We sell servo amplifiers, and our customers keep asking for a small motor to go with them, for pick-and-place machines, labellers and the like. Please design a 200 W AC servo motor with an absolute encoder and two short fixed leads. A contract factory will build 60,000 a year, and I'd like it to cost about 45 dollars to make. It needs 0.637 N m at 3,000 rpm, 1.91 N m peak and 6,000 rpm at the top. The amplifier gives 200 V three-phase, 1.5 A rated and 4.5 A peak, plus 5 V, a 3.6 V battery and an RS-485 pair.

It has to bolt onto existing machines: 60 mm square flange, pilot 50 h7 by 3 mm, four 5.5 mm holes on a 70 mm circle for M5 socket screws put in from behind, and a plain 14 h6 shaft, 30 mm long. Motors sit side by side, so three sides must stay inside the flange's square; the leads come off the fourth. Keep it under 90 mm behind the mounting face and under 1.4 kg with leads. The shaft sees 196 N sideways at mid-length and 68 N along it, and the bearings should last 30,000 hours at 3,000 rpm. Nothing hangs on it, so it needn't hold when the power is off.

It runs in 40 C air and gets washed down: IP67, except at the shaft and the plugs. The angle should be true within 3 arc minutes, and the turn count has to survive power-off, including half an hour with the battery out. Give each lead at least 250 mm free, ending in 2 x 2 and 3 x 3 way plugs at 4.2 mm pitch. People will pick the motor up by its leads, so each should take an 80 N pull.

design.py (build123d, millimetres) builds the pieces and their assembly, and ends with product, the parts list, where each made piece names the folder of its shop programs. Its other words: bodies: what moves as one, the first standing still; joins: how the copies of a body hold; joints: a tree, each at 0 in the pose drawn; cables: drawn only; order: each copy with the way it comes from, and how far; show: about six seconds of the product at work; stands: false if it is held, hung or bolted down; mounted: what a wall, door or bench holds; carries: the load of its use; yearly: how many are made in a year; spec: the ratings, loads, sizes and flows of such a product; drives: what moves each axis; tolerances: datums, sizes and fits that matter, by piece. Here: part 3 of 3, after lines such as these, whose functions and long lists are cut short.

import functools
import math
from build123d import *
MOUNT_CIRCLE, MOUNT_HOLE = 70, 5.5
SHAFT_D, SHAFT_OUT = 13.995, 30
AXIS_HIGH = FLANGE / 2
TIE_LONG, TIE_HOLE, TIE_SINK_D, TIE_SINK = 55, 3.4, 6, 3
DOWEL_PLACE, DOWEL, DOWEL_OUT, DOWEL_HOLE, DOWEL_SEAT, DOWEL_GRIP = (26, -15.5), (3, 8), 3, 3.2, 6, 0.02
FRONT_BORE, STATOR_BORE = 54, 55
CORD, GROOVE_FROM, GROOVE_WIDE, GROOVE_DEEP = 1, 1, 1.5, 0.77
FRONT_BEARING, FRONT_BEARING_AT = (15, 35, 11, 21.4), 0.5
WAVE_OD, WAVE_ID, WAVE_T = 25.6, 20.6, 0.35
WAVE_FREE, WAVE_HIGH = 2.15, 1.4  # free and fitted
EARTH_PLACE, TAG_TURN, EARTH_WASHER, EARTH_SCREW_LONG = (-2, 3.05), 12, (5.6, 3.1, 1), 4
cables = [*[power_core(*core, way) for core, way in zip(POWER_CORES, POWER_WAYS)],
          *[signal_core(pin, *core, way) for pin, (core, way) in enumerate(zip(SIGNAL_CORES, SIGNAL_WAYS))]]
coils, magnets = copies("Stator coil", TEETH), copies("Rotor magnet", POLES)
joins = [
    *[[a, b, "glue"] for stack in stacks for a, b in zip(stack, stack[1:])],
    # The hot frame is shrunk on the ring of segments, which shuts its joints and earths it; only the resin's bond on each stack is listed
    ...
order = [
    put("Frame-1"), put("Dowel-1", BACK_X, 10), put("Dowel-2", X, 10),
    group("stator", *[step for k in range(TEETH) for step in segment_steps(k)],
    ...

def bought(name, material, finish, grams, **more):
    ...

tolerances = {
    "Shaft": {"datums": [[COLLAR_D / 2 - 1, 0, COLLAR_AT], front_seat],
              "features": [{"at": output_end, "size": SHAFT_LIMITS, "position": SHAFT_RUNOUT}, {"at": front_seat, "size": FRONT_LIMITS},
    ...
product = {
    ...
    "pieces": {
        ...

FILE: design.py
        "Stator potting": bought("ceramic-filled epoxy potting resin, 2.2 g/cm3", "epoxy resin", "#b9b4a4 plastic", 42.6),
        "Power cable": bought("flexible cable 4 x 0.5 mm2, 600 V, 105 C, PVC sheath 7.2 mm, 390 mm at 72 g/m", "PVC", "#3a3b3d rubber", 28),
        "Encoder cable": bought("shielded cable 3 x 2 x 0.08 mm2, 105 C, PVC sheath 7.2 mm, 380 mm at 58 g/m", "PVC", "#3a3b3d rubber", 22),
        # North and south poles face outward in turn
        "Rotor magnet": bought("motor arc magnet N48SH, R10.6 x 2.7 x 30.1, crowned R9, magnetised straight through", "neodymium magnet", "nickel", 3.67),
        "Banding": bought("aramid banding tape with epoxy, 0.17 mm", "aramid fibre", "#c9a53a plastic", 0.91),
        # Both bearings are sealed on both sides and have C3 clearance
        "Front bearing inner ring": {"bought": "BEARING 6202"},
        "Front bearing outer ring": {"bought": "BEARING 6202"},
        "Rear bearing inner ring": {"bought": "BEARING 6000"},
        "Rear bearing outer ring": {"bought": "BEARING 6000"},
        "Wave washer": bought(f"wave spring washer for bearing 6000, {WAVE_OD} x {WAVE_ID} x {WAVE_T}, {WAVE_FREE} high", "spring steel", "bright steel", 0.5, flexible=True),
        "Front O-ring": {"bought": f"ORING {FRONT_BORE - 2 * CORD}x{CORD}", "material": "rubber NBR"},
        "Rear O-ring": {"bought": f"ORING {STATOR_BORE - 2 * CORD}x{CORD}", "material": "rubber NBR"},
        "Code disk": bought("absolute encoder code disk 32 x 1, nonius tracks of 512, 511 and 496 marks, chromium on glass", "glass", "clear", 1.8),
        "Disk spacer": bought("shim ring 10 x 16 x 0.5, steel, DIN 988", "steel strip, cold rolled", "steel", 0.48),
        "Push-on ring": bought("push-on ring for a 10 mm shaft", "spring steel", "blackened steel", 0.2, flexible=True),
        "Turn-count magnet": bought("ring magnet 12 x 8 x 3, magnetised across, neodymium", "neodymium magnet", "nickel", 1.41),
        "Encoder LED": bought("infrared LED for encoders, TO-46 can with collimating lens, 850 nm, 50 mA", "steel and glass", "nickel", 0.3),
        "Board header": bought("board stacking pin header 1x8, 1.27 mm pitch, 4.2 mm stack", "brass and nylon", "black plastic", 0.17),
        "Header socket": bought("board socket strip 1x8, 1.27 mm pitch, 4.3 mm high, 1 A", "brass and nylon", "black plastic", 0.17),
        "Lead socket": bought("board socket Molex Pico-Clasp 202396-0707, 7 ways, 50 V 1 A", "nylon", "#efe9da plastic", 0.15),
        "Lead plug": bought("keyed latching crimp plug Molex Pico-Clasp 501330-0700, 7 ways, 50 V 1 A", "nylon", "white plastic", 0.12),
        "Earth tag": bought("toothed locking solder tag M3, short, bent up", "brass, tinned", "tinned", 0.08),
        "Power plug": bought("latching plug housing 2 x 2 ways, 4.2 mm pitch, 600 V 9 A", "nylon", "#4c4d55 plastic", 1.8),
        "Encoder plug": bought("latching plug housing 3 x 3 ways, 4.2 mm pitch, 600 V 9 A", "nylon", "#2c2c2f plastic", 3.4),
        "Plug contact": bought("crimp socket contact for 4.2 mm plug housings, wire 0.3 to 0.9 mm2, 9 A", "brass, tinned", "tinned", 0.2),
        "Signal contact": bought("crimp socket contact for 4.2 mm plug housings, wire 0.05 to 0.15 mm2, 1 A", "brass, tinned", "tinned", 0.2),
        "Clamp shell": bought("cable clamp half shell for a 9-way plug housing", "nylon", "#2e2e30 plastic", 2.2),
        "Shrink sleeve": bought("heat-shrink sleeve 9.5 mm, 15 long", "polyolefin", "#38383a rubber", 0.15),
        "Face screw": {"bought": "ISO7045 M2.5x6", "finish": "zinc steel"},
        "Tie screw": {"bought": f"ISO4762 M3x{TIE_LONG}", "finish": "zinc steel"},
        "Cover screw": {"bought": "ISO4762 M3x8", "finish": "zinc steel"},
        "Hood screw": {"bought": "ISO7045 M2.5x8", "finish": "zinc steel"},
        "Hood washer": bought("small washer ISO 7092 2.5, 2.7 x 5 x 0.5", "steel", "zinc steel", 0.055),
        "Spring washer": bought("split lock washer DIN 127 B 2.5, 2.6 x 5.1 x 0.6", "steel", "zinc steel", 0.07),
        "Earth washer": bought("split lock washer DIN 7980 3, 3.1 x 5.6 x 1", "steel", "zinc steel", 0.13),
        "Dowel": {"bought": f"ISO2338 {DOWEL[0]}x{DOWEL[1]}"},
        "Earth screw": {"bought": f"ISO7380 M3x{EARTH_SCREW_LONG}", "finish": "zinc steel"},
        "Hub screw": {"bought": "ISO4762 M3x8", "finish": "stainless steel"},
        "Base screw": {"bought": "ISO7045 M2x5", "finish": "zinc steel"},
        "Detector screw": {"bought": "ISO7045 M2x6", "finish": "zinc steel"},
        "Board screw": {"bought": "ISO7045 M2x16", "finish": "zinc steel"},
        "Shell screw": {"bought": "ISO7045 M2.5x10", "finish": "blackened steel"},
        "Shell nut": {"bought": "ISO4032 M2.5", "finish": "blackened steel"},
    },
    "bodies": {
        "housing": [],
        "rotor": ["Shaft-1", "Rotor yoke-1", *magnets, "Banding-1", "Front bearing inner ring-1", "Rear bearing inner ring-1",
                  "Disk hub-1", "Hub screw-1", "Code disk-1", "Disk spacer-1", "Push-on ring-1", "Turn-count magnet-1"],
    },
    "joints": [{"name": "shaft", "type": "hinge", "on": "housing", "moves": "rotor", "at": [FRONT_BEARING_AT + FRONT_BEARING[2] / 2, 0, AXIS_HIGH], "axis": [1, 0, 0]}],
    "drives": [{"joint": "shaft", "by": [coils[0], magnets[0]], "rated": 0.637, "peak": 1.91, "speed": 6000 * 6, "brake": False}],
    "joins": joins,
    "tolerances": tolerances,
    "cables": cables,
    "order": order,
    "show": [
        {"move": {"shaft": 90}, "seconds": 0.6}, {"move": {"shaft": 180}, "seconds": 0.6}, {"move": {"shaft": 270}, "seconds": 0.6},
        {"move": {"shaft": -180}, "seconds": 1.2}, {"move": {"shaft": 1440}, "seconds": 3, "steady": True},
    ],
    "stands": False,
    "mounted": ["Front flange-1"],
    "carries": [{"on": ["Shaft-1"], "newtons": 196}],
    "spec": {
        "grams": 1200, "volts": 200, "watts": 200,
        "mates": [["Front flange-1", f"PCD {MOUNT_CIRCLE}"]],
        "loads": [{"on": "Shaft-1", "newtons": 196, "way": [0, 0, -1], "at": [-SHAFT_OUT / 2, 0, AXIS_HIGH]},
                  {"on": "Shaft-1", "newtons": 68, "way": [1, 0, 0], "at": [-SHAFT_OUT, 0, AXIS_HIGH]},
                  {"joint": "shaft", "newton_metres": 1.91}],
    },
}
